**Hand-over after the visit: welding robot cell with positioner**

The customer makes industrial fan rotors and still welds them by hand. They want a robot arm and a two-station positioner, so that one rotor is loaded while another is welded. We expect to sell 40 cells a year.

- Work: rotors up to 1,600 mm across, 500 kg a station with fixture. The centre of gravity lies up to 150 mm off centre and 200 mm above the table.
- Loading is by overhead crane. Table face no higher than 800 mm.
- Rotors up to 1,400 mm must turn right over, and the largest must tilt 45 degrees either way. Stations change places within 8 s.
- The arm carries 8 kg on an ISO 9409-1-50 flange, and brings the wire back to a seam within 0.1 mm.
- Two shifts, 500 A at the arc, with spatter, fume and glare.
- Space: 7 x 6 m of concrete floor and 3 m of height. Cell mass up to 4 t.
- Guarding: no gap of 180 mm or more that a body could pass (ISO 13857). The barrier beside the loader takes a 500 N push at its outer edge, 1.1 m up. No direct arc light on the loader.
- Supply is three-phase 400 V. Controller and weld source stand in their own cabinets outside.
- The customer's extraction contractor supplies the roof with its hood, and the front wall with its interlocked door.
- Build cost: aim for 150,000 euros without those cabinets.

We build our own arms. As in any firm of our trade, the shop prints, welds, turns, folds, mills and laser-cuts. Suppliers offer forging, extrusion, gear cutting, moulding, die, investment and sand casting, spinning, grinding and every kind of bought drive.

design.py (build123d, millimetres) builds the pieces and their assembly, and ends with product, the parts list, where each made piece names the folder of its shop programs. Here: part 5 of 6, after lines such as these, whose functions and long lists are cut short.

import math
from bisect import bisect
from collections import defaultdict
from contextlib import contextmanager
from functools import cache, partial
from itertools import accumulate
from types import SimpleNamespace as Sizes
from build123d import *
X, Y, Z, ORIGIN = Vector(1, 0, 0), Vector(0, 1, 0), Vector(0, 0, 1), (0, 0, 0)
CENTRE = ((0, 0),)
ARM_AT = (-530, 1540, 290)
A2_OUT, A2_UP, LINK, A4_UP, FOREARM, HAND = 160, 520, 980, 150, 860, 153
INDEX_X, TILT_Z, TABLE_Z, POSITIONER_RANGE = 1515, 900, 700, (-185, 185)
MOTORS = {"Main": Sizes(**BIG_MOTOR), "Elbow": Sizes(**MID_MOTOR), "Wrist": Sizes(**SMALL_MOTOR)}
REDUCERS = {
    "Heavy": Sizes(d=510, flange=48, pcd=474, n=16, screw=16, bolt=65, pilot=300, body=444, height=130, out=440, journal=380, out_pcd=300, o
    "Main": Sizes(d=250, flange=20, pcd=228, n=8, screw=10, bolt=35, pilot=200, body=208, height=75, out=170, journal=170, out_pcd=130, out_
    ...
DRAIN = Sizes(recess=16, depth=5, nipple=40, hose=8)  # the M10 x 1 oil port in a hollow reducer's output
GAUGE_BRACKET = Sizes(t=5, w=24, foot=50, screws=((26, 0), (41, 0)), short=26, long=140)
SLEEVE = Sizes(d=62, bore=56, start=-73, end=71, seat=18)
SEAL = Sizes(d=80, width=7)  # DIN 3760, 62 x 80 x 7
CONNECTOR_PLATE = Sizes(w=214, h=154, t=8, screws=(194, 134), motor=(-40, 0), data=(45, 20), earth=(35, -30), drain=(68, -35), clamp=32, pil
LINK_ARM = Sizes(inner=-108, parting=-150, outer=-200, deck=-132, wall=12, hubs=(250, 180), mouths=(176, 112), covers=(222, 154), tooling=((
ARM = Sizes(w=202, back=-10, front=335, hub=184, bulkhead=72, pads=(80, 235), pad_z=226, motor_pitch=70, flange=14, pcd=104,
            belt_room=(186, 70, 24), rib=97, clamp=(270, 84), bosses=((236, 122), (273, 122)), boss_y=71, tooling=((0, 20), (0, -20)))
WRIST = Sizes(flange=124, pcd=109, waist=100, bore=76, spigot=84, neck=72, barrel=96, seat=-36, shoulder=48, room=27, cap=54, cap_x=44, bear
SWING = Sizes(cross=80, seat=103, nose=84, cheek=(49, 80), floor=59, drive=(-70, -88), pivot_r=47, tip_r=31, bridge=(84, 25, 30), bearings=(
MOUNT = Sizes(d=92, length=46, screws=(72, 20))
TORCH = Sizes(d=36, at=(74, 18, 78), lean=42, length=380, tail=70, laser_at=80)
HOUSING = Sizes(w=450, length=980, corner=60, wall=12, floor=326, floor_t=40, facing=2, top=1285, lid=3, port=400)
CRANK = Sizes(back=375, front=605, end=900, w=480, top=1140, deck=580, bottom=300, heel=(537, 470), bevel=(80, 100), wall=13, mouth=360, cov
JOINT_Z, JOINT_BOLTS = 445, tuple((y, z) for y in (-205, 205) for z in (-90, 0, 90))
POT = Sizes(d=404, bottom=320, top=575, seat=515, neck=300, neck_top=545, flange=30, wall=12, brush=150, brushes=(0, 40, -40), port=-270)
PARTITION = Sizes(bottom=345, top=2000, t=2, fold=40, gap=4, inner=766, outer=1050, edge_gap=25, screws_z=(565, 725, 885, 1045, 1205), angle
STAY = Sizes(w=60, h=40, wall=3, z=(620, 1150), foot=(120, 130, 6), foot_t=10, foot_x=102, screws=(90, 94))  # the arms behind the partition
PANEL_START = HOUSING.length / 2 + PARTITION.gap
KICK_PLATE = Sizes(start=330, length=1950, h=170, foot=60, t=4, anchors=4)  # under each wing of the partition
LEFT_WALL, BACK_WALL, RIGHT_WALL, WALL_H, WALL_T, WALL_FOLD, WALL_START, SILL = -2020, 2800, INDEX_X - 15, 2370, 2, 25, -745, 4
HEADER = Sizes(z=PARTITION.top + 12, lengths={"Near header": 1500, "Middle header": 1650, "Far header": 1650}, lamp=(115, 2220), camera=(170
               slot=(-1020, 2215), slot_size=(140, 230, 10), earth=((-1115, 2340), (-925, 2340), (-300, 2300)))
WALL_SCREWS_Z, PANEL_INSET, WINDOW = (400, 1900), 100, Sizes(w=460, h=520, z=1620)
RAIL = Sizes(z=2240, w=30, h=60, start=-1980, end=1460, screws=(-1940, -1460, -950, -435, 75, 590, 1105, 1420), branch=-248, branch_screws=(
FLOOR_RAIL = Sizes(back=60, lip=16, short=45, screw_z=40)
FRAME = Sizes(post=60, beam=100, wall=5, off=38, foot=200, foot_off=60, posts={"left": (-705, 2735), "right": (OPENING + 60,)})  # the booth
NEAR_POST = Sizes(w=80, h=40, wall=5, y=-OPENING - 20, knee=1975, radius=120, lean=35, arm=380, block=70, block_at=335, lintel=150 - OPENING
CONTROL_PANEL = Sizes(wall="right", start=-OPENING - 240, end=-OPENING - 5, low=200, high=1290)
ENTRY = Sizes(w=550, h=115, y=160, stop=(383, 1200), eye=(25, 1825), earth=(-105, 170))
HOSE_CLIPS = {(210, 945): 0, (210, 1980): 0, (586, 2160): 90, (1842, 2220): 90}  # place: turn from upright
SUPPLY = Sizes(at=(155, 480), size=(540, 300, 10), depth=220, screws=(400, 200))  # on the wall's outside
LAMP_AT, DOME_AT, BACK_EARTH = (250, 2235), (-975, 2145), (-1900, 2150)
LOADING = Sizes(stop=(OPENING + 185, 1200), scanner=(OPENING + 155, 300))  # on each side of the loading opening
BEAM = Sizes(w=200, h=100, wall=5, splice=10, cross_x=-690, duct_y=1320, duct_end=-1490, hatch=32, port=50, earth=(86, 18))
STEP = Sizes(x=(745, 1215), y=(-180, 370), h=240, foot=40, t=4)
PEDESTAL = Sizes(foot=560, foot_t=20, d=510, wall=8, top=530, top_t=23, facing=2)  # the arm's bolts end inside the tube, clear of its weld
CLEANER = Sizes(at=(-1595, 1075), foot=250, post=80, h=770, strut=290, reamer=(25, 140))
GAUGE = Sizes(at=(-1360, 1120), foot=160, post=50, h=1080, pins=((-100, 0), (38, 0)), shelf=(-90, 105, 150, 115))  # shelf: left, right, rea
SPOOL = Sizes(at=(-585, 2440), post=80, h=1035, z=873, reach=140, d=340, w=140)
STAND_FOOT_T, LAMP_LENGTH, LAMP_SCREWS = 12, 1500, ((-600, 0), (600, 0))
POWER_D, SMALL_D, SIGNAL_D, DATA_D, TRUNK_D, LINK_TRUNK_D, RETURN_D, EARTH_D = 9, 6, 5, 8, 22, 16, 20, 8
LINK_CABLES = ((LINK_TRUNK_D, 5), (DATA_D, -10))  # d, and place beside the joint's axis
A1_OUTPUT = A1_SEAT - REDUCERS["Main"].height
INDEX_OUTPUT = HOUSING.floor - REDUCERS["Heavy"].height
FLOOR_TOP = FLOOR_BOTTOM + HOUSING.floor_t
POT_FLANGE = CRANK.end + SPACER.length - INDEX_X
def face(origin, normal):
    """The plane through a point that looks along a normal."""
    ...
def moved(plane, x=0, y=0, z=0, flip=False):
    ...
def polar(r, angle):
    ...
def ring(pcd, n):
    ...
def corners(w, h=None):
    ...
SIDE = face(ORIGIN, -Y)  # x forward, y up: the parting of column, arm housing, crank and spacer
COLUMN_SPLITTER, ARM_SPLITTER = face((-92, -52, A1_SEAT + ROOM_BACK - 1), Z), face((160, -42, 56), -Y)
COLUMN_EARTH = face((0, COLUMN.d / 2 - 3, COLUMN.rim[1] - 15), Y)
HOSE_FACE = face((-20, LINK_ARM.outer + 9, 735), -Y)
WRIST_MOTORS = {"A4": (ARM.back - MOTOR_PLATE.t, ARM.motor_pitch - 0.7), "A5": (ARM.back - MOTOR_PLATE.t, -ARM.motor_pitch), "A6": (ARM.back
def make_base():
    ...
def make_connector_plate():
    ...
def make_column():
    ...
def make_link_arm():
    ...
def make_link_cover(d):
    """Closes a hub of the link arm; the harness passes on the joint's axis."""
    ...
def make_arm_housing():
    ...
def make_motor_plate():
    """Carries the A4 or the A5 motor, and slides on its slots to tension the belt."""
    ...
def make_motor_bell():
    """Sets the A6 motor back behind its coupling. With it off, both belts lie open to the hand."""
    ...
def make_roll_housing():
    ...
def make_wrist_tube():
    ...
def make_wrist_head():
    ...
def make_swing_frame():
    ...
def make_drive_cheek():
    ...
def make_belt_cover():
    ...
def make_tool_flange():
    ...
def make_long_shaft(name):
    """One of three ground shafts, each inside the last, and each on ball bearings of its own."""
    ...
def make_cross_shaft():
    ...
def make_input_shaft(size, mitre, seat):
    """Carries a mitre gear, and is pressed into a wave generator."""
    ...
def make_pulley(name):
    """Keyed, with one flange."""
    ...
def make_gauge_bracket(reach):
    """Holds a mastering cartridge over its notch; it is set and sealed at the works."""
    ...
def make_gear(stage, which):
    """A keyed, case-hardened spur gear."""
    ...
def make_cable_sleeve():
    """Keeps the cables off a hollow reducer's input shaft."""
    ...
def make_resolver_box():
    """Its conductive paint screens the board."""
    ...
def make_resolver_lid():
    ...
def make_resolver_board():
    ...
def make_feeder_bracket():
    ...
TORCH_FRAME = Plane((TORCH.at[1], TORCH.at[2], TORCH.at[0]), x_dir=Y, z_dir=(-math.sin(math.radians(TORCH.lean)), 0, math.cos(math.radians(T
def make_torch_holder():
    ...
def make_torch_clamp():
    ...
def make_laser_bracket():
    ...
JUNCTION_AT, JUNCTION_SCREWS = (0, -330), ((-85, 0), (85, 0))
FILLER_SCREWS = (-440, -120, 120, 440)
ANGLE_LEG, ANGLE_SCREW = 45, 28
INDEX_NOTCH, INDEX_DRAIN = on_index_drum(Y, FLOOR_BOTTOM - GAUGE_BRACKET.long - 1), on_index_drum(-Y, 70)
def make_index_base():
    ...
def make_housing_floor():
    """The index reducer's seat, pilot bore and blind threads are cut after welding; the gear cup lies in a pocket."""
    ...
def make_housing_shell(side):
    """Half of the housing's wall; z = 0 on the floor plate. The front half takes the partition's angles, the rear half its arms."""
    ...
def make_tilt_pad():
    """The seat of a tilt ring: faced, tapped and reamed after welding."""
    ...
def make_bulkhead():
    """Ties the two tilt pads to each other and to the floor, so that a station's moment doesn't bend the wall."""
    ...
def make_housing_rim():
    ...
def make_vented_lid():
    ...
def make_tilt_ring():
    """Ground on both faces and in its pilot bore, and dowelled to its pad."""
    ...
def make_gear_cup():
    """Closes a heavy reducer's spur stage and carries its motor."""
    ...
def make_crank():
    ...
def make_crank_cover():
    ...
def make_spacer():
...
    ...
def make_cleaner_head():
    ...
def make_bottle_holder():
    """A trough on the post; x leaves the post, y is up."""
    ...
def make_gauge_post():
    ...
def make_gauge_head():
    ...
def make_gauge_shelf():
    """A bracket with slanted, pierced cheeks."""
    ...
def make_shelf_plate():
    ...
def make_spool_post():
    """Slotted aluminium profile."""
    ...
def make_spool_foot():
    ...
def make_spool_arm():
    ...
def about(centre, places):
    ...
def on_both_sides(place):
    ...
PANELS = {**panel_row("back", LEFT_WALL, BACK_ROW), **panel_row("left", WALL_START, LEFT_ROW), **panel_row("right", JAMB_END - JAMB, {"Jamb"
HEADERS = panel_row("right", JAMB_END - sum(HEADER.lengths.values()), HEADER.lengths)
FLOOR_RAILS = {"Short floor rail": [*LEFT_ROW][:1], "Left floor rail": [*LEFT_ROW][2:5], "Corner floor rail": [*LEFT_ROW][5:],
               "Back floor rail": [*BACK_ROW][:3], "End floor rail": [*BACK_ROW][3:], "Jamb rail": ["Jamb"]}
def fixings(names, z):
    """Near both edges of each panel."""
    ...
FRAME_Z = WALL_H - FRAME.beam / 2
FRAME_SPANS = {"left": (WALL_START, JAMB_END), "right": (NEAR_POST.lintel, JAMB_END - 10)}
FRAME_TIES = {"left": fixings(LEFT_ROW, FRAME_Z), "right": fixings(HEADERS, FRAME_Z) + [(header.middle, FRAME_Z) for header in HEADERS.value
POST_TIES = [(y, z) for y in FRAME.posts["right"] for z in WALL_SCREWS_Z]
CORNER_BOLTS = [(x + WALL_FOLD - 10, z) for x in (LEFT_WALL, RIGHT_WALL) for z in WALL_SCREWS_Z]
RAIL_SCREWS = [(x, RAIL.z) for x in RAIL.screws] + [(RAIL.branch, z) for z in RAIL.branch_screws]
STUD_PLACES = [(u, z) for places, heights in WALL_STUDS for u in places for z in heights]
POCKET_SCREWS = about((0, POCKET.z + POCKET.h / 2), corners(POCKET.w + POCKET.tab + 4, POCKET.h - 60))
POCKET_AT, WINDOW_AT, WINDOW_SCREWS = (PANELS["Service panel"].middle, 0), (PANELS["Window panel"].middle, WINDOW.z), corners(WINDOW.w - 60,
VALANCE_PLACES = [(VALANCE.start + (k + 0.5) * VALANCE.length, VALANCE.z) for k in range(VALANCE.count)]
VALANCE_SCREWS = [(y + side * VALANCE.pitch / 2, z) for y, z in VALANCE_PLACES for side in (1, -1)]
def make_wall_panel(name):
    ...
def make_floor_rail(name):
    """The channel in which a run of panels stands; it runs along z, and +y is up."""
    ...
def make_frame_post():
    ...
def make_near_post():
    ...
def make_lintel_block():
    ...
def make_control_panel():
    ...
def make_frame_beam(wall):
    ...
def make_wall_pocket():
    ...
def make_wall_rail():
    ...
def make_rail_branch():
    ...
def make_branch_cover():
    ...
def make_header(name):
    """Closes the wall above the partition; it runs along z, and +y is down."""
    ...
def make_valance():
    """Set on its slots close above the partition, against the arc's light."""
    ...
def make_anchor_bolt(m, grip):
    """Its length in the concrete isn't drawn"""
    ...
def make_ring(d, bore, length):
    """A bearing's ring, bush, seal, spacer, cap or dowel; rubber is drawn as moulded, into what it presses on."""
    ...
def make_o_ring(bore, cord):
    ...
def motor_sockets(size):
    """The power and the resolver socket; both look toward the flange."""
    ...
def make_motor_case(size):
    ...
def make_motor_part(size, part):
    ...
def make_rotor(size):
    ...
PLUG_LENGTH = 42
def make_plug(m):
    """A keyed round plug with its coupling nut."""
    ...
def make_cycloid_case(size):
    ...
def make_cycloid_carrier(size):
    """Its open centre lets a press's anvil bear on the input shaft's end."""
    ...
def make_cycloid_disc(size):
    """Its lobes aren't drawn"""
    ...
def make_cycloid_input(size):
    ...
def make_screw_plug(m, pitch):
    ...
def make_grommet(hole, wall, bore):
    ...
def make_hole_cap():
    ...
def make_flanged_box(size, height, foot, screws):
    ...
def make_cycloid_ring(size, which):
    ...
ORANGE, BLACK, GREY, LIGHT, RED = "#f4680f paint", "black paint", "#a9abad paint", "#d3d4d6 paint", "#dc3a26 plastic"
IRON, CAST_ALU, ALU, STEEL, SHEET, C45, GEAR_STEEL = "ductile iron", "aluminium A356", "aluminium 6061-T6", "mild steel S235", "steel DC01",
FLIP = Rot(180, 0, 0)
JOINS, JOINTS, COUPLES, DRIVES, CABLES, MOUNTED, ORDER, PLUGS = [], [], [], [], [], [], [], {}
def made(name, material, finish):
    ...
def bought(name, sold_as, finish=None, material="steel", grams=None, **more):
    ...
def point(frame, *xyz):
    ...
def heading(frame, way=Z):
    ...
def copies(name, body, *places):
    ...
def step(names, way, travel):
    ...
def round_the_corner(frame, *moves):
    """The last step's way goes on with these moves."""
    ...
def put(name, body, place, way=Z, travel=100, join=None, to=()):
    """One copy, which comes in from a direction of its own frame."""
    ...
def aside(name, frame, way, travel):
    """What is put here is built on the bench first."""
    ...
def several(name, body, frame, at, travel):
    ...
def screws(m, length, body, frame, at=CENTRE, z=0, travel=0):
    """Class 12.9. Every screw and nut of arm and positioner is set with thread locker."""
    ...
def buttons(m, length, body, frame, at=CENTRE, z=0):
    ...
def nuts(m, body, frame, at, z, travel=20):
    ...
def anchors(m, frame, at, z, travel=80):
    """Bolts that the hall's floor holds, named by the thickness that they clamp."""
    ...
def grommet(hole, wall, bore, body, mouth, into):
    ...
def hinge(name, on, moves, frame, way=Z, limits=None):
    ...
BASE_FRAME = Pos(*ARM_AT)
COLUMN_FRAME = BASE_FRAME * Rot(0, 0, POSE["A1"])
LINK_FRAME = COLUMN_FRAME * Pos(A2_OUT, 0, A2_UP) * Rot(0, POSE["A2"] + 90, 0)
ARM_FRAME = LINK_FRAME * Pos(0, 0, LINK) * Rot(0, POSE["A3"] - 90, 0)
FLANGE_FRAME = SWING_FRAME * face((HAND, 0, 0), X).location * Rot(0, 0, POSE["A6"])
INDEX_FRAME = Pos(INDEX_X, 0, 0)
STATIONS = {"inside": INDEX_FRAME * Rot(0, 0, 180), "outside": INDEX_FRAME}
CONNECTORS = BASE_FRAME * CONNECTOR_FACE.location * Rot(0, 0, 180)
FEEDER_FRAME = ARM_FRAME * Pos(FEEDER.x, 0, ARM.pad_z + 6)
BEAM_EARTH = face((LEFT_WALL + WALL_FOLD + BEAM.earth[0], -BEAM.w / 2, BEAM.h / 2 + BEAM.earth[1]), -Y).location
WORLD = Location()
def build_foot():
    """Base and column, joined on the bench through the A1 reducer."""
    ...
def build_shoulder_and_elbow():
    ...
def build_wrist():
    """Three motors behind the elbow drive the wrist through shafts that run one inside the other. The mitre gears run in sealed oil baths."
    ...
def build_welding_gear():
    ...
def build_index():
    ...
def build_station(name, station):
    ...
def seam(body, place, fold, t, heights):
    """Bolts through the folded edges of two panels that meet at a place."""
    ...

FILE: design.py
def build_partition():
    q, (low, high) = PARTITION, ANGLE_Z
    front = INDEX_FRAME * Plane(ORIGIN, x_dir=-Y, z_dir=-X).location
    for side in (1, -1):
        wall = INDEX_FRAME * Pos(0, side * HOUSING.length / 2, 0)
        put(made("Partition angle", STEEL, ORANGE), "housing", wall * Plane((0, 0, high if side > 0 else low), x_dir=-X, z_dir=-side * Z).location, Y, 30)
        buttons(8, 16, "housing", wall * Plane(ORIGIN, x_dir=-side * X, z_dir=side * Y).location, [(side * ANGLE_SCREW, z) for z in q.screws_z], q.gap)
        feet = [wall * face((STAY.foot_x, 0, z), side * Y).location for z in STAY.z]
        with aside("far wing" if side > 0 else "near wing", WORLD, side * Y, 80):
            panels = [put(made(name, SHEET, ORANGE), "housing", INDEX_FRAME * Pos(0, min(side * start, side * (start + width)), q.bottom), X, 60)
                      for name, start, width in (("Inner partition", PANEL_START, q.inner), ("Outer partition", PANEL_START + q.inner, q.outer))]
            seam("housing", INDEX_FRAME * Pos(0, side * (PANEL_START + q.inner), 0), q.fold, q.t, q.seam_z)
            for foot in feet:  # each arm is welded to the outer panel's folded edges, and backs the inner panel
                arm = put(made("Partition arm", STEEL, ORANGE), "housing", foot * Pos(q.fold + STAY.w / 2 - STAY.foot_x, 0, STAY.foot_t), X, 30, "weld", panels[1])
                put(made("Partition foot", STEEL, ORANGE), "housing", foot, -Z, 30, "weld", arm)
        for foot in feet:
            screws(8, 20, "housing", foot, corners(*STAY.screws), STAY.foot_t)
        at = [(-side * (PANEL_START + ANGLE_SCREW), z) for z in q.angle_z]
        screws(8, 16, "housing", front, at, q.gap)
        nuts(8, "housing", front, at, -q.t)
    put(made("Middle partition", SHEET, ORANGE), "housing", INDEX_FRAME * Pos(0, -PANEL_START, q.filler - 140), X, 60)
    for side in (1, -1):
        seam("housing", INDEX_FRAME * Pos(0, side * PANEL_START, 0), q.fold, q.t, q.seam_z[1:])
    filler, at = front * Pos(0, q.filler - 20), [(y, 0) for y in FILLER_SCREWS]
    put(made("Partition filler", SHEET, ORANGE), "housing", filler, travel=30)
    screws(8, 16, "housing", filler, at, 3)
    nuts(8, "housing", filler, at, -q.t)


def foot_plate(name, finish, place, side, t, anchor):
    foot = put(made(name, STEEL, finish), "frame", place)
    MOUNTED.append(foot)
    return foot, lambda: anchors(anchor, place, corners(side - 3.5 * anchor), t)


def build_floor():
    lying = lambda x, y, way: Plane((x, y, BEAM.h / 2), x_dir=Z.cross(way), z_dir=way).location
    for name, place in (("Long beam", lying(LEFT_WALL + WALL_FOLD, 0, X)), ("Short beam", lying(BEAM.splice, 0, X)),
                        ("Cross beam", lying(BEAM.cross_x, BEAM.w / 2, Y)), ("Duct", lying(BEAM.duct_end, BEAM.duct_y, X))):
        beam, upward = put(made(name, STEEL, GREY), "frame", place, Z, 120), place * Plane(ORIGIN, x_dir=-X, z_dir=Y).location
        MOUNTED.append(beam)
        anchors(12, upward, beam_anchors(name), BEAM.wall - BEAM.h / 2, 110)
        caps = several(bought("Hole cap", "blind grommet for a 32 hole", "#a9abad rubber", "rubber EPDM"), "frame", upward * Pos(0, 0, BEAM.h / 2), beam_anchors(name), 15)
        JOINS.extend([cap, beam, "snap"] for cap in caps)
        for port in BEAM_PORTS.get(name, []):
            grommet(BEAM.port, BEAM.wall, 40, "frame", place * port.location, beam)
    for name, place, at in (("Splice plate", face((BEAM.splice, -BEAM.w / 2, BEAM.h / 2), -Y).location, SPLICE_SCREWS), ("Gusset", Pos(BEAM.cross_x, BEAM.w / 2, BEAM.h), GUSSET_SCREWS)):
        put(made(name, SHEET, GREY), "frame", place, travel=20)
        buttons(5, 8, "frame", place, at, 3)
    buttons(5, 8, "frame", BEAM_EARTH)
    pedestal = Pos(*ARM_AT[:2])
    with aside("pedestal", WORLD, Z, 120):
        foot, anchor = foot_plate("Pedestal foot", "#3a3a3c paint", pedestal, PEDESTAL.foot, PEDESTAL.foot_t, 20)
        tube = put(made("Pedestal tube", STEEL, "#3a3a3c paint"), "frame", pedestal * Pos(0, 0, PEDESTAL.foot_t), Z, 50, "weld", foot)
        put(made("Pedestal top", STEEL, GREY), "frame", BASE_FRAME * Pos(0, 0, -PEDESTAL.top_t), Z, 50, "weld", tube)
    anchor()


def build_step():
    place = Plane((STEP.x[0], 0, 0), x_dir=Y, z_dir=X).location
    MOUNTED.append(put(made("Step cover", STEEL, GREY), "frame", place, Y, 300))
    anchors(12, place * Plane(ORIGIN, x_dir=-X, z_dir=Y).location, [(-y, x) for y, x in STEP_ANCHORS], STEP.t)


def build_kick_plates():
    k = KICK_PLATE
    for y in (k.start + k.length, -k.start):
        end = INDEX_FRAME * Pos(0, y)
        MOUNTED.append(put(made("Kick plate", STEEL, GREY), "frame", end * SIDE.location, Y, 30))
        anchors(12, end, [(x, -z) for x, z in KICK_ANCHORS], k.t)


def build_stands():
    t, stand = STAND_FOOT_T, Pos(*CLEANER.at)
    with aside("cleaner stand", WORLD, Z, 120):
        foot, anchor = foot_plate("Cleaner foot", BLACK, stand, CLEANER.foot, t, 12)
        post = put(made("Cleaner post", STEEL, BLACK), "frame", stand * Pos(0, 0, t), Z, 30, "weld", foot)
        for angle in range(0, 360, 90):
            put(made("Cleaner strut", STEEL, BLACK), "frame", stand * Rot(0, 0, angle) * moved(SIDE, 0, t, -4).location, X, 30, "weld", [foot, post])
        put(made("Cleaner head", STEEL, BLACK), "frame", stand * Pos(0, 0, CLEANER.h), Z, 30, "weld", post)
    anchor()
    top, unit = stand * Pos(0, 0, CLEANER.h + 8), "torch cleaning station, 6 bar air motor, 24 V valves, with wire cutter"
    parts = copies(bought("Torch cleaner", unit, "#1f1d1c paint", "aluminium", 11000), "frame", top) + copies(bought("Reamer", unit, "steel", "steel", 700), "reamer", top * Pos(*CLEANER.reamer))
    step(parts, heading(top), 80)
    screws(8, 20, "frame", top * FLIP, CLEANER_SCREWS, 8)
    hinge("reamer", "frame", "reamer", top * Pos(*CLEANER.reamer, 175))
    DRIVES.append({"joint": "reamer", "by": parts, "rated": 4, "peak": 8, "speed": 3600})
    holder = stand * Plane(BOTTLE_FACE.origin - X * 45, x_dir=Y, z_dir=X).location
    put(made("Bottle holder", SHEET, BLACK), "frame", holder, X, 20)
    buttons(6, 12, "frame", stand * BOTTLE_FACE.location, BOTTLE_SCREWS, 2)
    shelf = holder * face((48, -59, 45), Y).location
    put(bought("Bottle", "anti-spatter fluid tank, 1 l", "white plastic", "HDPE", 1000), "frame", shelf, travel=60)
    buttons(6, 12, "frame", shelf * FLIP, z=2)

    stand = Pos(*GAUGE.at)
    with aside("gauge stand", WORLD, Z, 20):
        foot, anchor = foot_plate("Gauge foot", "#6c7074 paint", stand, GAUGE.foot, t, 12)
        post = put(made("Gauge post", STEEL, "#6c7074 paint"), "frame", stand * Pos(0, 0, t), Z, 30, "weld", foot)
        put(made("Gauge head", STEEL, BLACK), "frame", stand * Pos(0, 0, GAUGE.h), Z, 30, "weld", post)
    anchor()
    several(bought("Tip sensor", "light barrier post for the wire tip, 24 V", BLACK, "aluminium", 80), "frame", stand * Pos(0, 0, GAUGE.h + t), GAUGE.pins, 20)
    place = stand * Pos(SHELF_FACE.origin - Z * 35)
    with aside("gauge shelf", place, Y, 20):
        shelf = put(made("Gauge shelf", SHEET, ORANGE), "frame", place)
        put(made("Shelf plate", STEEL, GREY), "frame", place * Pos(0, 0, GAUGE.shelf[3]), Z, 20, "weld", shelf)
    buttons(6, 12, "frame", stand * SHELF_FACE.location, SHELF_SCREWS, 3)

    stand, half = Pos(*SPOOL.at), SPOOL.post / 2
    put(made("Spool post", "aluminium 6063-T6", "aluminium"), "frame", stand)
    for angle in (0, 180):
        place = stand * Rot(0, 0, angle) * Plane((-half, half, 0), x_dir=Y, z_dir=X).location
        MOUNTED.append(put(made("Spool foot", STEEL, BLACK), "frame", place, X, 20))
        screws(8, 20, "frame", place * Plane.YZ.location, [(z, half) for z in SPOOL_FOOT_SCREWS], 6)
        anchors(12, place * face((70, 0, half), Y).location, CENTRE, 6)
    put(made("Spool arm", STEEL, BLACK), "frame", SPOOL_ARM, travel=20)
    buttons(8, 20, "frame", SPOOL_ARM, SPOOL_ARM_SCREWS, 8)
    spool, unit = SPOOL_ARM * Pos(-SPOOL.reach, 0, 8), "enclosed spool holder with a 15 kg spool of 1.2 mm wire"
    step(copies(bought("Spool case", unit, "black plastic", "PP", 1800), "frame", spool) + copies(bought("Wire spool", unit, "copper", "steel", 15000), "frame", spool * Pos(0, 0, 24)), heading(spool), 30)
    screws(8, 20, "frame", spool * FLIP, SPOOL_ARM_SCREWS, 8)


SPOOL_ARM = Pos(*SPOOL.at) * face((-SPOOL.post / 2, 0, SPOOL.z), -X).location


WALLS = {"left": Pos(LEFT_WALL, 0), "back": Pos(0, BACK_WALL) * Rot(0, 0, -90), "right": Pos(RIGHT_WALL, 0)}
SHEETS = {wall: place * Plane.YZ.offset(WALL_T).location for wall, place in WALLS.items()}  # the face between the folded edges


def bolts(m, length, frame, at, grip, z=0):
    buttons(m, length, "frame", frame, at, z)
    nuts(m, "frame", frame, at, z - grip)


def near_post():
    """Gives the block that the lintel is welded to, and what anchors the post."""
    n, t = NEAR_POST, STAND_FOOT_T
    place = Pos(RIGHT_WALL - n.w / 2, n.y)
    foot, anchor = foot_plate("Frame foot", LIGHT, place * Rot(0, 0, 90) * Pos(-FRAME.foot_off, 0), FRAME.foot, t, 12)
    post = put(made("Near post", STEEL, LIGHT), "frame", place * Pos(0, 0, t), Z, 30, "weld", foot)
    put(made("Control panel", SHEET, LIGHT), "frame", Pos(RIGHT_WALL, CONTROL_PANEL.start, CONTROL_PANEL.low), X, 30, "weld", post)
    arm = place * Pos(0, n.radius, n.knee) * Rot(-n.lean, 0, 0) * Pos(0, -n.radius, 0)
    return put(made("Lintel block", STEEL, LIGHT), "frame", arm * Pos((n.w + WALL_T + FRAME.off) / 2, 0, n.block_at - n.block / 2), X, 30, "weld", post), anchor


def steel_frame(wall, beam):
    """Two posts and a beam, which hold a wall's upper edge and bear the roof. Gives what screws the wall to them."""
    f, t = FRAME, STAND_FOOT_T
    way, inside = (X, SHEETS[wall]) if wall == "left" else (-X, SHEETS[wall] * Pos(0, 0, -WALL_T) * FLIP)
    x = point(inside, 0, 0, -WALL_T - f.off - f.post / 2)[0]
    with aside(f"{wall} frame", WORLD, -way, 120):
        posts = [near_post()] if wall == "right" else []
        for y in f.posts[wall]:
            place = Plane((x, y, 0), x_dir=way, z_dir=Z).location
            foot, anchor = foot_plate("Frame foot", LIGHT, place * Pos(-f.foot_off, 0), f.foot, t, 12)
            posts.append((put(made("Frame post", STEEL, LIGHT), "frame", place * Pos(0, 0, t), Z, 30, "weld", foot), anchor))
        put(made(beam, STEEL, LIGHT), "frame", Plane((x, FRAME_SPANS[wall][0], FRAME_Z), x_dir=way, z_dir=Y).location, -X, 80, "weld", [post for post, _ in posts])
    for _, anchor in posts:
        anchor()
    ties = FRAME_TIES[wall] if wall == "left" else [(y, -z) for y, z in FRAME_TIES[wall] + POST_TIES]
    several(bought("Frame spacer", "spacer sleeve 5.5 x 14 x 38", "zinc steel"), "frame", inside * Pos(0, 0, -WALL_T - f.off), ties, 20)
    return lambda: buttons(5, 45, "frame", inside, ties)


def build_walls():
    """Heads, nuts and spacers bear on lands that are masked from the paint, so each bolt is an earth bond too."""
    ties = [steel_frame("left", "Wall beam"), steel_frame("right", "Lintel")]
    for name, panels in FLOOR_RAILS.items():
        last = PANELS[panels[-1]]
        MOUNTED.append(put(made(name, SHEET, LIGHT), "frame", WALLS[last.wall] * moved(SIDE, z=FLOOR_RAIL.short - last.end).location, Y, 30))
        anchors(8, WALLS[last.wall], [(x, u) for u, x in fixings(panels, WALL_FOLD / 2 + 1)], WALL_T)
    for name, panel in PANELS.items():
        place = WALLS[panel.wall] * Pos(0, panel.start)
        put(made(name, SHEET, LIGHT), "frame", place * Pos(0, 0, SILL), Z, FLOOR_RAIL.back)
        round_the_corner(place, X * (-60 if panel.wall == "right" else 60))
        if any(other.wall == panel.wall and other.end == panel.start for other in PANELS.values()):
            seam("frame", place, WALL_FOLD, WALL_T, WALL_SCREWS_Z)
    for panels in FLOOR_RAILS.values():
        bolts(6, 12, SHEETS[PANELS[panels[0]].wall], fixings(panels, FLOOR_RAIL.screw_z), 2 * WALL_T)
    for x, z in CORNER_BOLTS:
        put(bought("Rail spacer", "spacer sleeve 6.6 x 14 x 23", "zinc steel"), "frame", SHEETS["back"] * Pos(x, z), X * -math.copysign(1, x), 40)
    bolts(6, 35, SHEETS["back"], CORNER_BOLTS, WALL_FOLD + WALL_T, WALL_FOLD)
    for name, header in HEADERS.items():
        with aside(name.lower(), WORLD, -X, 60):
            sheet = put(made(name, SHEET, LIGHT), "frame", Plane((RIGHT_WALL, header.start, WALL_H), x_dir=X, z_dir=Y).location)
            if studs := [(-y, z) for y, z in HEADER.earth if header.start < y < header.end]:
                bolts(6, 12, on_header(0, 0), studs, WALL_T)
            if name == "Near header":
                put(bought("Slot guard", "edge grommet for a 140 x 230 opening in 2 sheet", "black rubber", "rubber EPDM"), "frame", on_header(*HEADER.slot), Z, 15, "snap", sheet)
    for tie in ties:
        tie()
    several(made("Valance", SHEET, LIGHT), "frame", on_header(0, 0), [(-y, z) for y, z in VALANCE_PLACES], 20)
    bolts(5, 12, on_header(0, 0), [(-y, z) for y, z in VALANCE_SCREWS], 2 * WALL_T, WALL_T)


def on_header(y, z):
    """A place on the headers' face in the chamber."""
    return Plane((RIGHT_WALL, y, z), x_dir=-Y, z_dir=-X).location


def build_wall_fittings():
    left, back, right = SHEETS.values()

    def hang(name, place, at=CENTRE):
        put(name, "frame", place, travel=120)
        buttons(6, 12, "frame", place * FLIP, at, WALL_T)

    def camera(name, place):
        put(name, "frame", place, travel=20)
        nuts(12, "frame", place, CENTRE, -WALL_T)
    bolts(6, 12, left, [ENTRY.earth, *STUD_PLACES], WALL_T)
    bolts(6, 12, back, [BACK_EARTH], WALL_T)
    for place, turn in HOSE_CLIPS.items():
        hang(bought("Hose clip", "hose holder 52 with M6 thread", "black plastic", "PA6", 50), left * Pos(*place) * Rot(0, 0, turn))
    for place in (left * Pos(*LAMP_AT), on_header(*HEADER.lamp)):
        hang(bought("Strip light", "sealed LED strip light 1500, 230 V 40 W", "white plastic", "PC", 1800), place, LAMP_SCREWS)
    supply = "supply box with glands and earth bar: 400 V sockets, 24 V with 4 A fuses, 230 V with 2 A fuse and RCD, 500 A weld studs, gas, water and air couplings"
    hang(bought("Supply box", supply, LIGHT, "steel", 12000), left * Pos(*SUPPLY.at, -WALL_T) * FLIP, corners(*SUPPLY.screws))
    put(bought("Edge guard", "clip-on edge guard for 2 sheet", "black rubber", "rubber EPDM"), "frame", Pos(LEFT_WALL + WALL_T / 2, ENTRY.y, ENTRY.h), -Z, 15, "clamp", "Entry panel-1")
    hang(bought("Tether knob", "round knob 30 with M6 thread", "#6c7074 plastic", "PA6"), left * Pos(*ENTRY.eye))
    camera(bought("Dome camera", "dome camera, 24 V 4 W, on a hollow M12 stud", "#55575a paint", "aluminium", 450), back * Pos(*DOME_AT))
    camera(bought("Weld camera", "process camera, 24 V 3 W, on a wall bracket with a hollow M12 stud", GREY, "aluminium", 300), on_header(*HEADER.camera))
    unit = "control station, 24 V: emergency stop button with two NC contacts, and acknowledge button"
    for stop in (left * Pos(*ENTRY.stop), *(right * Pos(*place) for place in on_both_sides(LOADING.stop))):
        step(copies(bought("Stop button case", unit, "#d9d6c4 plastic", "PC", 200), "frame", stop) + copies(bought("Stop button", unit, RED, "PC", 20), "frame", stop * Pos(0, 22, 60))
             + copies(bought("Start button", unit, "black plastic", "PC", 15), "frame", stop * Pos(0, -26, 60)), heading(stop), 20)
        buttons(6, 12, "frame", stop * FLIP, z=WALL_T)
    for place in on_both_sides(LOADING.scanner):  # each sees what the index unit hides from the other
        hang(bought("Safety scanner", "safety laser scanner on its bracket, 24 V 5 W, two outputs, 5.5 m field", "yellow plastic", "PC", 1150), right * Pos(*place), SCANNER_SCREWS)

    hang(bought("Window", "framed welding filter glass, dark green", "#1c2220 plastic", "glass", 4500), back * Pos(*WINDOW_AT, -WALL_T) * FLIP, WINDOW_SCREWS)
    put(made("Wall pocket", SHEET, LIGHT), "frame", WALLS["back"] * Pos(WALL_T, POCKET_AT[0], POCKET.z), X, 20)
    bolts(6, 12, back, about(POCKET_AT, POCKET_SCREWS), 2 * WALL_T, WALL_T)
    several("Rail spacer", "frame", back, RAIL_SCREWS, 20)
    middle, front = WALL_FOLD + RAIL.w / 2, WALL_FOLD + RAIL.w - WALL_T
    put(made("Wall rail", STEEL, LIGHT), "frame", WALLS["back"] * Plane((middle, RAIL.start, RAIL.z), x_dir=X, z_dir=Y).location, X, 20)
    put(made("Rail branch", STEEL, LIGHT), "frame", WALLS["back"] * Pos(middle, RAIL.branch, POCKET.z + POCKET.h), X, 20)
    bolts(6, 65, back, RAIL_SCREWS, front + WALL_T, front)
    cover = back * Pos(RAIL.branch, RAIL.z, front)
    put(made("Branch cover", SHEET, LIGHT), "frame", cover, travel=20)
    buttons(5, 8, "frame", cover, RAIL.cover_screws, 3)


build_floor()
build_index()
build_step()
build_kick_plates()
for station_name, station_frame in STATIONS.items():
    build_station(station_name, station_frame)
build_partition()
build_stands()
build_foot()
build_shoulder_and_elbow()
build_wrist()
build_welding_gear()
build_walls()
build_wall_fittings()


# ---------------------------------------------------------------- cables and hoses

def via(body, frame, *points):
    """Points of a cable; where a plug, grommet or clamp sets its direction, that follows the point's coordinates."""
    return [(body, Vector(point(frame, x, y, z)), way and heading(frame, *way)) for x, y, z, *way in points]


def cable(d, finish, *legs):
    """A cable through points; where nothing sets its direction, it takes the mean of the two runs that meet there."""
    bodies, points, held = zip(*(stop for leg in legs for stop in leg))
    runs = [b - a for a, b in zip(points, points[1:])]
    ways = [runs[0], *(a / a.length ** 1.5 + b / b.length ** 1.5 for a, b in zip(runs, runs[1:])), runs[-1]]
    CABLES.append({"d": d, "finish": finish, "through": [[body, list(at), fixed or list(way.normalized())] for body, at, fixed, way in zip(bodies, points, held, ways)]})


def lead(axis, which, body, *further):
    """Leaves a motor's power (0) or resolver (1) plug."""
    return via(body, PLUGS[axis][which], (0, 0, 0, Z), *((0, 0, z) for z in further))


RUBBER, EARTH = "black rubber", "yellow plastic"
SUPPLY_Z = [SUPPLY.at[1] + side * SUPPLY.size[1] / 2 for side in (-1, 1)]
BUNDLE_X = (LEFT_WALL - FRAME.off - FRAME.post - 6, RIGHT_WALL + WALL_T + FRAME.off + FRAME.post + 6)  # on the frames' outer faces


def floor(*points):
    return via("frame", WORLD, *points)


def straight(a, b):
    """A long run that stays straight up to its ends."""
    a, b = Vector(a), Vector(b)
    way = (b - a).normalized() * 40
    return floor(a, a + way, b - way, b)


def to_supply(x, lane):
    """Along a lane of the long beam, out under the wall, and up into the supply box."""
    return straight((x, lane, 50), (LEFT_WALL - 10, lane, 50)) + floor((LEFT_WALL - 95, lane, 85), (LEFT_WALL - 130, lane, 170), (LEFT_WALL - 130, lane, SUPPLY_Z[0]))


def by_cross_beam(x, z, lane):
    """Along the cross beam, through a grommet, and round into a lane of the long beam."""
    x, turn = BEAM.cross_x + x, BEAM.w / 2 - 10
    r = turn - lane
    return straight((x, 1240, z), (x, turn, z)) + floor((x - 0.3 * r, lane + 0.3 * r, z)) + to_supply(x - r - 10, lane)


def by_duct(x, y, across, lane):
    """Along the duct, and over the pedestal's foot into the cross beam."""
    y += BEAM.duct_y
    return straight((x, y, 65), (BEAM.cross_x - 110, y, 65)) + floor((BEAM.cross_x + across - 20, y - 22, 60)) + by_cross_beam(across, 50, lane)


def bundle_z(k):
    return WALL_H - FRAME.beam + 8 + 10 * k


def round_the_back(x, k):
    """Along the back wall's outside and the wall beam as the kth lead of the bundle, and down into the supply box. Ties and clips aren't drawn"""
    left, y, z, drop = BUNDLE_X[0], BACK_WALL + 20, bundle_z(k), 380 - 12 * k
    return straight((x, y, z), (left + 45, y, z)) + straight((left, y - 45, z), (left, drop + 60, z)) + straight((left, drop, z - 60), (left, drop, SUPPLY_Z[1]))


def along_the_lintel(y, k):
    x, z = BUNDLE_X[1], bundle_z(k)
    return straight((x, y, z), (x, BACK_WALL - 25, z)) + round_the_back(x - 45, k)


def wire_arm():
    column, link, arm, base = (lambda *points, b=b, f=f: via(b, f, *points) for b, f in (("column", COLUMN_FRAME), ("link arm", LINK_FRAME), ("arm", ARM_FRAME), ("frame", BASE_FRAME)))
    c, panel = CONNECTOR_PLATE, lambda *points: via("frame", CONNECTORS, *points)
    cable(TRUNK_D, "#5a2c22 rubber", panel((c.motor[0], -82, 70), (c.motor[0], -130, 70)), floor((-865, 1520, 160), (-815, 1420, 95), (-735, 1355, 70), (-662, 1292, 56)), by_cross_beam(47, 50, 4))
    cable(DATA_D, RUBBER, panel((*c.data, 58), (*c.data, 84), (c.data[0], -30, 140)), floor((-900, 1450, 190), (-830, 1390, 100), (-742, 1335, 82), (-678, 1283, 64)), by_cross_beam(29, 57, 22))
    cable(EARTH_D, EARTH, panel((*c.earth, 12), (c.earth[0], c.earth[1] - 40, 20)), floor((-825, 1480, 230), (-805, 1385, 70), (-742, 1335, 60), (-678, 1283, 48)), by_cross_beam(29, 43, 34))
    cable(DRAIN.hose, "clear", base((65, 0, A1_OUTPUT + DRAIN.depth - DRAIN.nipple), (65, 0, 175), (20, -55, 105), (-110, -68, 74)), panel((*c.drain, -40), (*c.drain, -12)))
    cable(TRUNK_D, RUBBER, panel((*c.motor, c.t - 20), (*c.motor, -c.pillar), (*c.motor, -80)), base((-60, 15, 122), (-4, 2, 205)),
          column((-4, -4, 330), (-4, -4, 390, Z), (-24, -14, 442), (-66, -37, 462, -Vector(*polar(1, 30)))))
    cable(DATA_D, RUBBER, panel((*c.data, -4), (*c.data, -c.pillar), (*c.data, -80)), base((-60, -25, 140), (5, -18, 205)),
          column((-10, 15, 330), (-12, 15, 372), (-43, 7, 407), (-110, -5, 404), (-175, -28, 394), (-240, -53, 381), (-260, -112, 365), (-219, -129, 354), (-190, -82, 353, Y), (-193, -53, 342), (-201, -40, 316)))
    cable(POWER_D, RUBBER, lead("A1", 0, "column", 50), column((-110, 178, 425), (-158, 130, 410), (-162, 40, 416), (-148, -18, 420), (-119, -40, 420)))
    cable(SIGNAL_D, RUBBER, lead("A1", 1, "column", 70), column((-95, 192, 375), (-155, 160, 353), (-174, 105, 353), (-174, 80, 353, -Y), (-175, 53, 342), (-176, 45, 316)))
    cable(POWER_D, RUBBER, lead("A2", 0, "column"), column((78, 154, 360), (44, 146, 342), (-6, 170, 323), (-85, 180, 316), (-160, 150, 352), (-182, 95, 402), (-176, 10, 430), (-155, -40, 434), (-122, -52, 434)))
    cable(SIGNAL_D, RUBBER, lead("A2", 1, "column"), column((48, 162, 352), (-10, 187, 308), (-95, 185, 304), (-175, 150, 340), (-190, 105, 353), (-190, 80, 353, -Y), (-190, 53, 342), (-190, 45, 316)))
    cable(SMALL_D, EARTH, via("column", COLUMN_FRAME * COLUMN_EARTH.location, (0, -3, 4), (0, -18, 6)),
          column((-15, 180, 322), (-92, 144, 298), (-159, 114, 359), (-143, 81, 403), (-146, 20, 440), (-135, -12, 448), (-114, -32, 448)))
    starts = ([(-106, -78, 400), (-116, -102, 386), (-114, -150, 345), (-50, -255, 345)],
              [(-178, -48, 316), (-175, -61, 345), (-174, -82, 353, -Y), (-166, -135, 345), (-70, -265, 335)])
    ends = ([(259, -110, 53), (227, -88, 54), (185, -82, 56)], [(258, -98, 37), (220, -84, 34), (180, -84, 41)])
    for (d, dx), start, end in zip(LINK_CABLES, starts, ends):
        x, z = ARM.clamp[0], ARM.clamp[1] - c.clamp + dx - LINK_CABLES[0][1]
        cable(d, RUBBER, column(*start, (75 + dx, -325, 440), (A2_OUT + dx - 10, -275, A2_UP - 12)),
              link((dx, -204, 0, Y), (dx - 1, -168, 16), (dx - 6, -152, 55), (dx - 18, -152, 120), (dx - 38, -152, 320), (dx - 28, -152, 720),
                   (dx - 8, -152, LINK - 110), (dx - 2, -152, LINK - 55), (dx, -168, LINK - 16), (dx, -204, LINK, -Y)),
              arm((dx + 22, -270, dx), (135, -310, z - 20), (x - 22, -250, z), (x, -150, z, Y), *end))
    for which, d in enumerate((POWER_D, SIGNAL_D)):
        cable(d, RUBBER, lead("A3", which, "arm", 30), arm((150 + 12 * which, 60, -8), (156 + 10 * which, -10, -26), (152 + 8 * which, -56, -7), (152 + 8 * which, -74, 31)))
    for k, (axis, which) in enumerate((axis, which) for axis in ("A5", "A6", "A4") for which in (1, 0)):
        (x, y), lane, end = WRIST_MOTORS[axis], 48 + 7 * k, -51 - 7 * (k // 2)
        y += 12.5 - 25 * which
        (u, v), (p, q) = about((ARM_SPLITTER.origin.X, ARM_SPLITTER.origin.Z), [polar(r, -45 - 22 * which) for r in (48, 25)])
        cable((SMALL_D, SIGNAL_D)[which], RUBBER, lead(axis, which, "arm"),
              arm((x - 48, y + 0.2 * (lane - y), 98), (-10, lane, 90), (110, lane, 74), (196 + 3 * k, lane - 14, 44), (u + 22, -8, v - 8), (u, end + 5, v), (p, end, q)))

    feeder, torch = (lambda *points: via("arm", FEEDER_FRAME, *points)), (lambda *points: via("flange", FLANGE_FRAME * TORCH_FRAME, *points))
    wall, (ring_x, ring_y, ring_z) = LEFT_WALL + WALL_T + 40, point(HOSE_FACE.location, 0, 0, 40)
    clips = [via("frame", SHEETS["left"] * Pos(*place) * Rot(0, 0, -turn), (0, 0, 40, Y)) for place, turn in HOSE_CLIPS.items()]
    cable(42, RUBBER, floor((LEFT_WALL - 190, 140, SUPPLY_Z[0]), (LEFT_WALL - 188, 140, 165), (LEFT_WALL - 152, 143, 74), (LEFT_WALL - 65, 152, 36), (LEFT_WALL + 22, 174, 74), (wall + 16, 200, 165),
                            (wall, 240, 550)), clips[0], floor((wall, 200, 1550)), clips[1], floor((wall + 4, 262, 2112), (wall + 10, 400, 2160)), clips[2],
          floor((wall + 20, 900, 2122), (wall + 20, 1190, 2095), (wall + 14, 1560, 2165)), clips[3], floor((-1935, 1990, 2180), (-1840, 2030, 2040), (-1720, 1950, 1750), (-1490, 1850, 1460), (-1180, 1760, 1380)),
          link((ring_x + 200, ring_y, ring_z - 85), (ring_x + 30, ring_y, ring_z), (ring_x - 30, ring_y, ring_z), (-150, -232, 694), (-190, -234, 595),
               (-200, -235, 450), (-215, -197, 358), (-238, -105, 320), (-260, -13, 358), (-272, 25, 450), (-312, 0, 880)),
          feeder((-440, -10, -60), (-320, -10, 112), (-181, -10, 160, X)))
    cable(12, RUBBER, via("frame", SPOOL_ARM * Pos(-SPOOL.reach, 0, 78), (-120, 120, 0), (-190, 150, 40)), link((170, -430, 130), (215, -340, 330), (90, -300, 610), (-120, -290, 800)),
          feeder((-390, -175, -120), (-345, -70, 50), (-230, -10, 103), (-181, -10, 105)))
    cable(34, RUBBER, feeder((337, -10, 112, X)), arm((660, -4, 412), (770, 45, 452), (865, 130, 408)), torch((0, 0, -TORCH.tail - 130), (0, 0, -TORCH.tail)))
    cable(10, RUBBER, feeder((113, -50, 30), (200, -70, 25)), arm((520, -100, 150), (660, -110, 70), (800, -130, 130), (950, -60, 200)), torch((40, 60, -120), (10, 62, 0), (-40, 50, 90), (-70, 27, 125)))
    cable(SIGNAL_D, RUBBER, feeder((113, -35, 30), (200, -60, 35)), arm((520, -100, 160), (660, -110, 80), (800, -130, 140), (950, -60, 210)), torch((48, 66, -120), (10, 72, -20)),
          via("flange", FLANGE_FRAME, (-48, 66, 18), (*polar(MOUNT.d / 2, 130), 20)))


def wire_positioner():
    housing = lambda *points: via("housing", INDEX_FRAME, *points)
    box = lambda x, y: housing((x, JUNCTION_AT[1] + y + 12, 540), (x, JUNCTION_AT[1] + y, FLOOR_TOP + 110))
    for d, x, y, lane, lift in ((24, -3, 11, -29, 30), (RETURN_D, -3, -13, -53, 0), (DATA_D, 16, -8, -70, -14)):  # the motors' trunk, the weld return, and data with 24 V
        cable(d, RUBBER, to_supply(600, lane)[::-1], floor((1100, lane + 40, 55), (INDEX_X - 130, lane + 40, 65), (INDEX_X + x - 30, y - x / 2, 105 - x), (INDEX_X + x, y, 180)),
              housing((x, y, 260), (x, y, 410), (x - 17, y - 30, 500 + lift), (x - 32, -120, 560 + 2 * lift), (x - 32, -225 - lift / 2, 575 + 1.5 * lift)), box(x - 32, 55 - 1.5 * max(lift, 0)))
    nipple = REDUCERS["Heavy"].out_pcd / 2
    cable(DRAIN.hose, "clear", via("frame", INDEX_FRAME, (nipple, 0, INDEX_OUTPUT + DRAIN.depth - DRAIN.nipple), (nipple, 0, 140), (110, -70, 80), (20, -140, 70)),
          via("frame", INDEX_FRAME * INDEX_DRAIN.location, (0, 0, -45), (0, 0, -20)))
    for which, d in enumerate((POWER_D, SIGNAL_D)):
        cable(d, RUBBER, lead("index", which, "housing"), housing((105 - 10 * which, -125, 455), (85 - 10 * which, -190, 500), (65 - 10 * which, -235, 555)), box(55 - 12 * which, 50))
    for k, (name, station) in enumerate(STATIONS.items()):
        crank = lambda *points: via(f"{name} crank", station, *points)
        for which, d in enumerate((POWER_D, SIGNAL_D)):
            cable(d, RUBBER, lead(f"tilt {name}", which, "housing"), via("housing", station, (85, 110, 770 - 10 * which), (50, 100 + 80 * (1 - k), 700 - 10 * which)),
                  housing((10 - 20 * which, -280, 640)), box(20 - 14 * which, -15 - 18 * k))
        terminal = (-POT.brush - 18, 0, 605)
        for turn in POT.brushes[1:]:  # the outer brushes' leads meet the return cable on the middle one
            side = math.copysign(1, turn)
            cable(10, RUBBER, via(f"{name} crank", station * Pos(INDEX_X, 0) * Rot(0, 0, turn), (*terminal, -X)),
                  crank((INDEX_X - 235, -95 * side, 605), (INDEX_X - 214, -31 * side, 605), (INDEX_X + terminal[0], -15 * side, 605)))
        motor_screw = PLUGS[f"turn {name}"][0] * Pos(0, 0, -PLUG_LENGTH) * motor_sockets("Main")[0].inverse() * Pos(*ring(MOTORS["Main"].pcd, 4)[0], -MOTORS["Main"].flange)
        for which, (d, y, z) in enumerate(((POWER_D, 13, 6), (SIGNAL_D, -13, 8), (SMALL_D, 0, 12), (RETURN_D, 0, -10))):
            if which < 2:
                start = lead(f"turn {name}", which, f"{name} crank") + crank((INDEX_X - 190, 10 + y, 425))
            elif which == 2:
                start = via(f"{name} crank", motor_screw, (0, 0, -8), (12, 6, -45)) + crank((INDEX_X - 235, 85, 285), (INDEX_X - 290, 70, 320), (INDEX_X - 300, 20, 420))
            else:
                start = crank((INDEX_X + terminal[0], 0, 605), (INDEX_X - 205, 0, 605, -X), (INDEX_X - 251, 0, 586), (INDEX_X + POT.port, 0, 540, -Z), (INDEX_X - 295, 0, 465))
            cable(d, EARTH if which == 2 else RUBBER, start, crank((INDEX_X + POT_FLANGE, y, JOINT_Z + z), (CRANK.end - 60, y, JOINT_Z + z), (600, y, 490 + z), (510 + z, y, 680), (485 + z, y, 850 + z), (410, y, TILT_Z + z), (340, y, TILT_Z + z)),
                  via("housing", station, (170, y, TILT_Z + z), (110, y, TILT_Z + z - 8), (30 - z, y, 800)), housing((z, y - 90, 690), (z + 20, y - 290, 630)), box(40 + y - 50 * k, -60))


def under_the_wall(y):
    """Down the entry panel, out through its opening, and up into the supply box."""
    return floor((LEFT_WALL + 34, y + 12, 250), (LEFT_WALL + 42, y + 6, 110), (LEFT_WALL - 15, y, 50), (LEFT_WALL - 75, y, 115), (LEFT_WALL - 75, y, SUPPLY_Z[0]))

def wire_walls():
    wall, (y, z) = LEFT_WALL + 34, ENTRY.stop
    cable(DATA_D, RUBBER, floor((wall, y, z - 60), (wall, y + 8, z - 110), (wall, y + 36, z - 160), (wall, y + 40, z - 260)), under_the_wall(y + 16))
    cable(DATA_D, RUBBER, floor((wall, y - 22, z + 60), (wall, y - 21, z + 100), (wall, y + 16, z + 136), (wall, y + 53, z + 100), (wall, y + 54, z + 40)), under_the_wall(y + 28))
    y, z = ENTRY.earth
    cable(SMALL_D, EARTH, floor((LEFT_WALL - 8, y, z + 3), (LEFT_WALL - 12, y, z + 40), (LEFT_WALL - 40, y + 10, SUPPLY_Z[0])))
    cable(SMALL_D, EARTH, via("frame", BEAM_EARTH, (-3, 0, 2), (-30, 0, 6)), floor((LEFT_WALL - 10, -106, 68), (LEFT_WALL - 70, -104, 125), (LEFT_WALL - 75, -100, SUPPLY_Z[0])))
    y, z = ENTRY.eye
    cable(4, "steel", floor((wall - 10, y + 15, z), (wall, y + 100, z - 35), (wall + 8, y + 163, z - 30)))  # steadies the hose pack
    y, z = LAMP_AT[0] + LAMP_LENGTH / 2, LAMP_AT[1]
    cable(8, "white plastic", floor((wall + 16, y, z), (wall + 24, y + 35, z - 12), (wall + 48, y + 50, z - 65), (wall + 58, y, z - 112), (wall + 54, 800, 2140), (wall + 48, 586, 2160), (wall + 50, 345, 2140),
                                    (wall + 47, 215, 1985), (wall + 38, 200, 1550), (wall + 46, 210, 945), (wall + 38, 245, 550)), under_the_wall(270))  # tied to the hose pack

    x, (slot, _), lane = RIGHT_WALL, HEADER.slot, BUNDLE_X[1]
    through = lambda y: floor((x - 26, y, 2135), (x + 4, y, 2114), (x + 50, y + 8, 2128))
    up_to_the_lintel = lambda y, k: floor((lane, y + 20, 2205), (lane, y + 34, bundle_z(k) - 45)) + along_the_lintel(y + 85, k)
    y, z = HEADER.lamp[0] - LAMP_LENGTH / 2, HEADER.lamp[1]
    cable(8, "#8c7468 plastic", floor((x - 42, y, z + 10), (x - 42, y - 80, z + 15), (x - 48, y - 240, 2150), (x - 36, slot + 66, 2118), (x + 2, slot + 42, 2114), (x + 50, slot + 48, 2128)), up_to_the_lintel(slot + 40, 5))
    (first, z), (second, _), (y, height) = HEADER.earth
    cable(EARTH_D, EARTH, floor((x - 3, first, z - 3), (x - 14, first + 4, z - 50), (x - 32, slot - 48, 2185)), through(slot - 35), up_to_the_lintel(slot - 35, 6))
    cable(EARTH_D, EARTH, floor((x - 3, second, z - 3), (x - 14, second - 8, z - 50), (x - 32, slot + 16, 2185)), through(slot),
          floor((x + 70, slot + 50, 2200), (x + 40, slot + 200, 2245), (x + 18, y - 80, height - 20), (x + 9, y - 3, height)))
    y, z = HEADER.camera
    cable(SIGNAL_D, RUBBER, floor((x + 16, y, z), (x + 60, y + 4, z + 8)), up_to_the_lintel(y, 4))
    for k, (y, z) in enumerate(((LOADING.stop[0], LOADING.stop[1] + 60), (LOADING.scanner[0] - 30, LOADING.scanner[1] + 75))):
        cable(SMALL_D, RUBBER, straight((x + 32, y, z), (x + 32, y, 2060)), up_to_the_lintel(y, 3 - k))
        post = NEAR_POST.y + 8 * k - 8
        cable(SMALL_D, RUBBER, floor((x + 32, -y, z), (x + 32, -y, 1300, Z)), straight((x + 4, post, 1600), (x + 4, post, NEAR_POST.knee)), floor((x + 40, post + 60, 2095)), up_to_the_lintel(post + 120, 8 - k))
    x, z = DOME_AT
    cable(SIGNAL_D, RUBBER, floor((x, BACK_WALL + 14, z), (x, BACK_WALL + 38, z + 25), (x - 10, BACK_WALL + 16, bundle_z(1) - 35)), round_the_back(x - 55, 1))
    x, z = BACK_EARTH
    cable(SMALL_D, EARTH, floor((x, BACK_WALL + 8, z + 3), (x, BACK_WALL + 8, bundle_z(0) - 45)), round_the_back(x - 45, 0))


def wire_stands():
    x, y = GAUGE.at
    for k, (pin, _) in enumerate(GAUGE.pins):
        u, side = x + 8 * k - 4, BEAM.duct_y - BEAM.h / 2
        cable(SIGNAL_D, RUBBER, floor((x + pin, y - 11, GAUGE.h + 30), (x + pin, y - 36, GAUGE.h + 16), (u, y - 30, GAUGE.h - 130), (u, y - 30, 260), (u - 48, y - 25, 170), (u - 50, y + 80, 70),
                                      (u - 50, side - 10, 52), (u - 46, side + 20, 55)), by_duct(u - 10, -4 - 8 * k, -46 - 7 * k, 66 + 7 * k))
    x, y = CLEANER.at
    for k, (d, finish) in enumerate(((10, "#8a3a28 rubber"), (SMALL_D, RUBBER))):  # air, and 24 V
        u = x + 50 + 12 * k
        cable(d, finish, floor((u + 8, y + 100, CLEANER.h + 8), (u + 20, y + 120, 500), (u, y + 170, 160), (u + 10, BEAM.duct_y - 12 * k, 80)), by_duct(BEAM.duct_end + 10, 18 - 12 * k, -29 - 10 * k, 46 + 11 * k))
    cable(SMALL_D, "white plastic", floor((x, y + 88, BOTTLE_FACE.origin.Z + 181), (x, y + 95, CLEANER.h + 8)))  # anti-spatter fluid


wire_arm()
wire_positioner()
wire_walls()
wire_stands()

# ---------------------------------------------------------------- the product

SHAPES = {
    "Long beam": lambda: make_beam("Long beam"),
    "Short beam": lambda: make_beam("Short beam"),
    "Cross beam": lambda: make_beam("Cross beam"),
    "Duct": lambda: make_beam("Duct"),
    "Splice plate": make_splice_plate,
    "Gusset": make_gusset,
    "Pedestal foot": lambda: make_foot_plate(PEDESTAL.foot, PEDESTAL.foot_t, 20),
    "Pedestal tube": make_pedestal_tube,
    "Pedestal top": make_pedestal_top,
    "Housing floor": make_housing_floor,
    "Front housing shell": lambda: make_housing_shell("Front"),
    "Rear housing shell": lambda: make_housing_shell("Rear"),
    "Housing rim": make_housing_rim,
    "Tilt pad": make_tilt_pad,
    "Bulkhead": make_bulkhead,
    "Short gauge bracket": lambda: make_gauge_bracket(GAUGE_BRACKET.short),
    "Long gauge bracket": lambda: make_gauge_bracket(GAUGE_BRACKET.long),
    "Main centre wheel": lambda: make_gear("Main", "wheel"),
    "Cable sleeve": make_cable_sleeve,
    "Gear cup": make_gear_cup,
    "Main pinion": lambda: make_gear("Main", "pinion"),
    "Index base": make_index_base,
    "Step cover": make_step_cover,
    "Kick plate": make_kick_plate,
    "Tilt ring": make_tilt_ring,
    "Crank": make_crank,
    "Crank cover": make_crank_cover,
    "Spacer": make_spacer,
    "Turn housing": make_turn_housing,
    "Insulating disc": make_insulating_disc,
    "Table hub": make_table_hub,
    "Face plate": make_face_plate,
    "Slip ring": make_slip_ring,
    "Fixture plate": make_fixture_plate,
    "Vented lid": make_vented_lid,
    "Partition angle": make_partition_angle,
    "Inner partition": lambda: make_partition_panel(PARTITION.inner),
    "Outer partition": lambda: make_partition_panel(PARTITION.outer),
    "Partition arm": make_partition_arm,
    "Partition foot": make_partition_foot,
    "Middle partition": make_middle_partition,
    "Partition filler": make_partition_filler,
    "Cleaner foot": lambda: make_foot_plate(CLEANER.foot, STAND_FOOT_T, 12),
    "Cleaner post": make_cleaner_post,
    "Cleaner strut": make_cleaner_strut,
    "Cleaner head": make_cleaner_head,
    "Bottle holder": make_bottle_holder,
    "Gauge foot": lambda: make_foot_plate(GAUGE.foot, STAND_FOOT_T, 12),
    "Gauge post": make_gauge_post,
    "Gauge head": make_gauge_head,
    "Gauge shelf": make_gauge_shelf,
    "Shelf plate": make_shelf_plate,
    "Spool post": make_spool_post,
    "Spool foot": make_spool_foot,
    "Spool arm": make_spool_arm,
    "Rotating column": make_column,
    "Base": make_base,
    "Connector plate": make_connector_plate,
    "Resolver box": make_resolver_box,
    "Resolver board": make_resolver_board,
    "Resolver lid": make_resolver_lid,
    "Link arm": make_link_arm,
    "Arm housing": make_arm_housing,
    "Elbow centre wheel": lambda: make_gear("Elbow", "wheel"),
    "Elbow pinion": lambda: make_gear("Elbow", "pinion"),
    "Shoulder cover": lambda: make_link_cover(LINK_ARM.covers[0]),
    "Elbow cover": lambda: make_link_cover(LINK_ARM.covers[1]),
    "Roll gear housing": make_roll_housing,
    "Roll shaft": lambda: make_long_shaft("Roll"),
    "Roll pulley": lambda: make_pulley("Roll"),
    "Wrist tube": make_wrist_tube,
    "Wrist head": make_wrist_head,
    "Bend shaft": lambda: make_long_shaft("Bend"),
    "Flange shaft": lambda: make_long_shaft("Flange"),
    "Bend input shaft": lambda: make_input_shaft("Wrist", "Large", -WRIST.seat),
    "Cross shaft": make_cross_shaft,
    "Swing frame": make_swing_frame,
    "Drive cheek": make_drive_cheek,
    "Flange input shaft": lambda: make_input_shaft("Hand", "Small", SWING.seat - SWING.cross),
    "Cheek pulley": lambda: make_pulley("Cheek"),
    "Belt cover": make_belt_cover,
    "Tool flange": make_tool_flange,
    "Bend pulley": lambda: make_pulley("Bend"),
    "Motor plate": make_motor_plate,
    "Motor pulley": lambda: make_pulley("Motor"),
    "Motor bell": make_motor_bell,
    "Feeder bracket": make_feeder_bracket,
    "Torch holder": make_torch_holder,
    "Torch clamp": make_torch_clamp,
    "Laser bracket": make_laser_bracket,
    **{name: partial(make_wall_panel, name) for name in PANELS},
    **{name: partial(make_header, name) for name in HEADERS},
    **{name: partial(make_floor_rail, name) for name in FLOOR_RAILS},
    "Frame foot": lambda: make_foot_plate(FRAME.foot, STAND_FOOT_T, 12, FRAME.foot_off),
    "Near post": make_near_post,
    "Lintel block": make_lintel_block,
    "Control panel": make_control_panel,
    "Frame post": make_frame_post,
    "Wall beam": lambda: make_frame_beam("left"),
    "Lintel": lambda: make_frame_beam("right"),
    "Valance": make_valance,
    "Wall pocket": make_wall_pocket,
    "Wall rail": make_wall_rail,
    "Rail branch": make_rail_branch,
    "Branch cover": make_branch_cover,
    "Anchor bolt M12 for 5": lambda: make_anchor_bolt(12, 5),
    "Hole cap": make_hole_cap,
    "Grommet 50x5x40": lambda: make_grommet(50, 5, 40),
    "Anchor bolt M20 for 20": lambda: make_anchor_bolt(20, 20),
    "Heavy reducer carrier": lambda: make_cycloid_carrier("Heavy"),
    "Heavy reducer input shaft": lambda: make_cycloid_input("Heavy"),
    "Heavy reducer case": lambda: make_cycloid_case("Heavy"),
    "Heavy reducer disc": lambda: make_cycloid_disc("Heavy"),
    "Heavy reducer bearing": lambda: make_cycloid_ring("Heavy", "bearing"),
    "Heavy reducer seal": lambda: make_cycloid_ring("Heavy", "seal"),
    "O-ring 290x5": lambda: make_o_ring(290, 5),
    "Shaft seal": lambda: make_ring(SEAL.d + 0.4, SLEEVE.d - 2, SEAL.width),
    "Oil plug M10": lambda: make_screw_plug(10, 1),
    "Main motor stator": lambda: make_motor_part("Main", "stator"),
    "Main motor rotor": lambda: make_rotor("Main"),
    "Main motor case": lambda: make_motor_case("Main"),
    "Main motor bearing": lambda: make_motor_part("Main", "front"),
    "Main motor brake": lambda: make_motor_part("Main", "brake"),
    "Main motor resolver": lambda: make_motor_part("Main", "resolver"),
    "O-ring 105x2.5": lambda: make_o_ring(105, 2.5),
    "Plug M23": lambda: make_plug(23),
    "Anchor bolt M20 for 28": lambda: make_anchor_bolt(20, 28),
    "Junction box": lambda: make_flanged_box((140, 160, 8), 110, (190, 160, 8), JUNCTION_SCREWS),
    "Anchor bolt M12 for 4": lambda: make_anchor_bolt(12, 4),
    "Grommet 24x12x20": lambda: make_grommet(24, POT.wall, RETURN_D),
    "Main reducer carrier": lambda: make_cycloid_carrier("Main"),
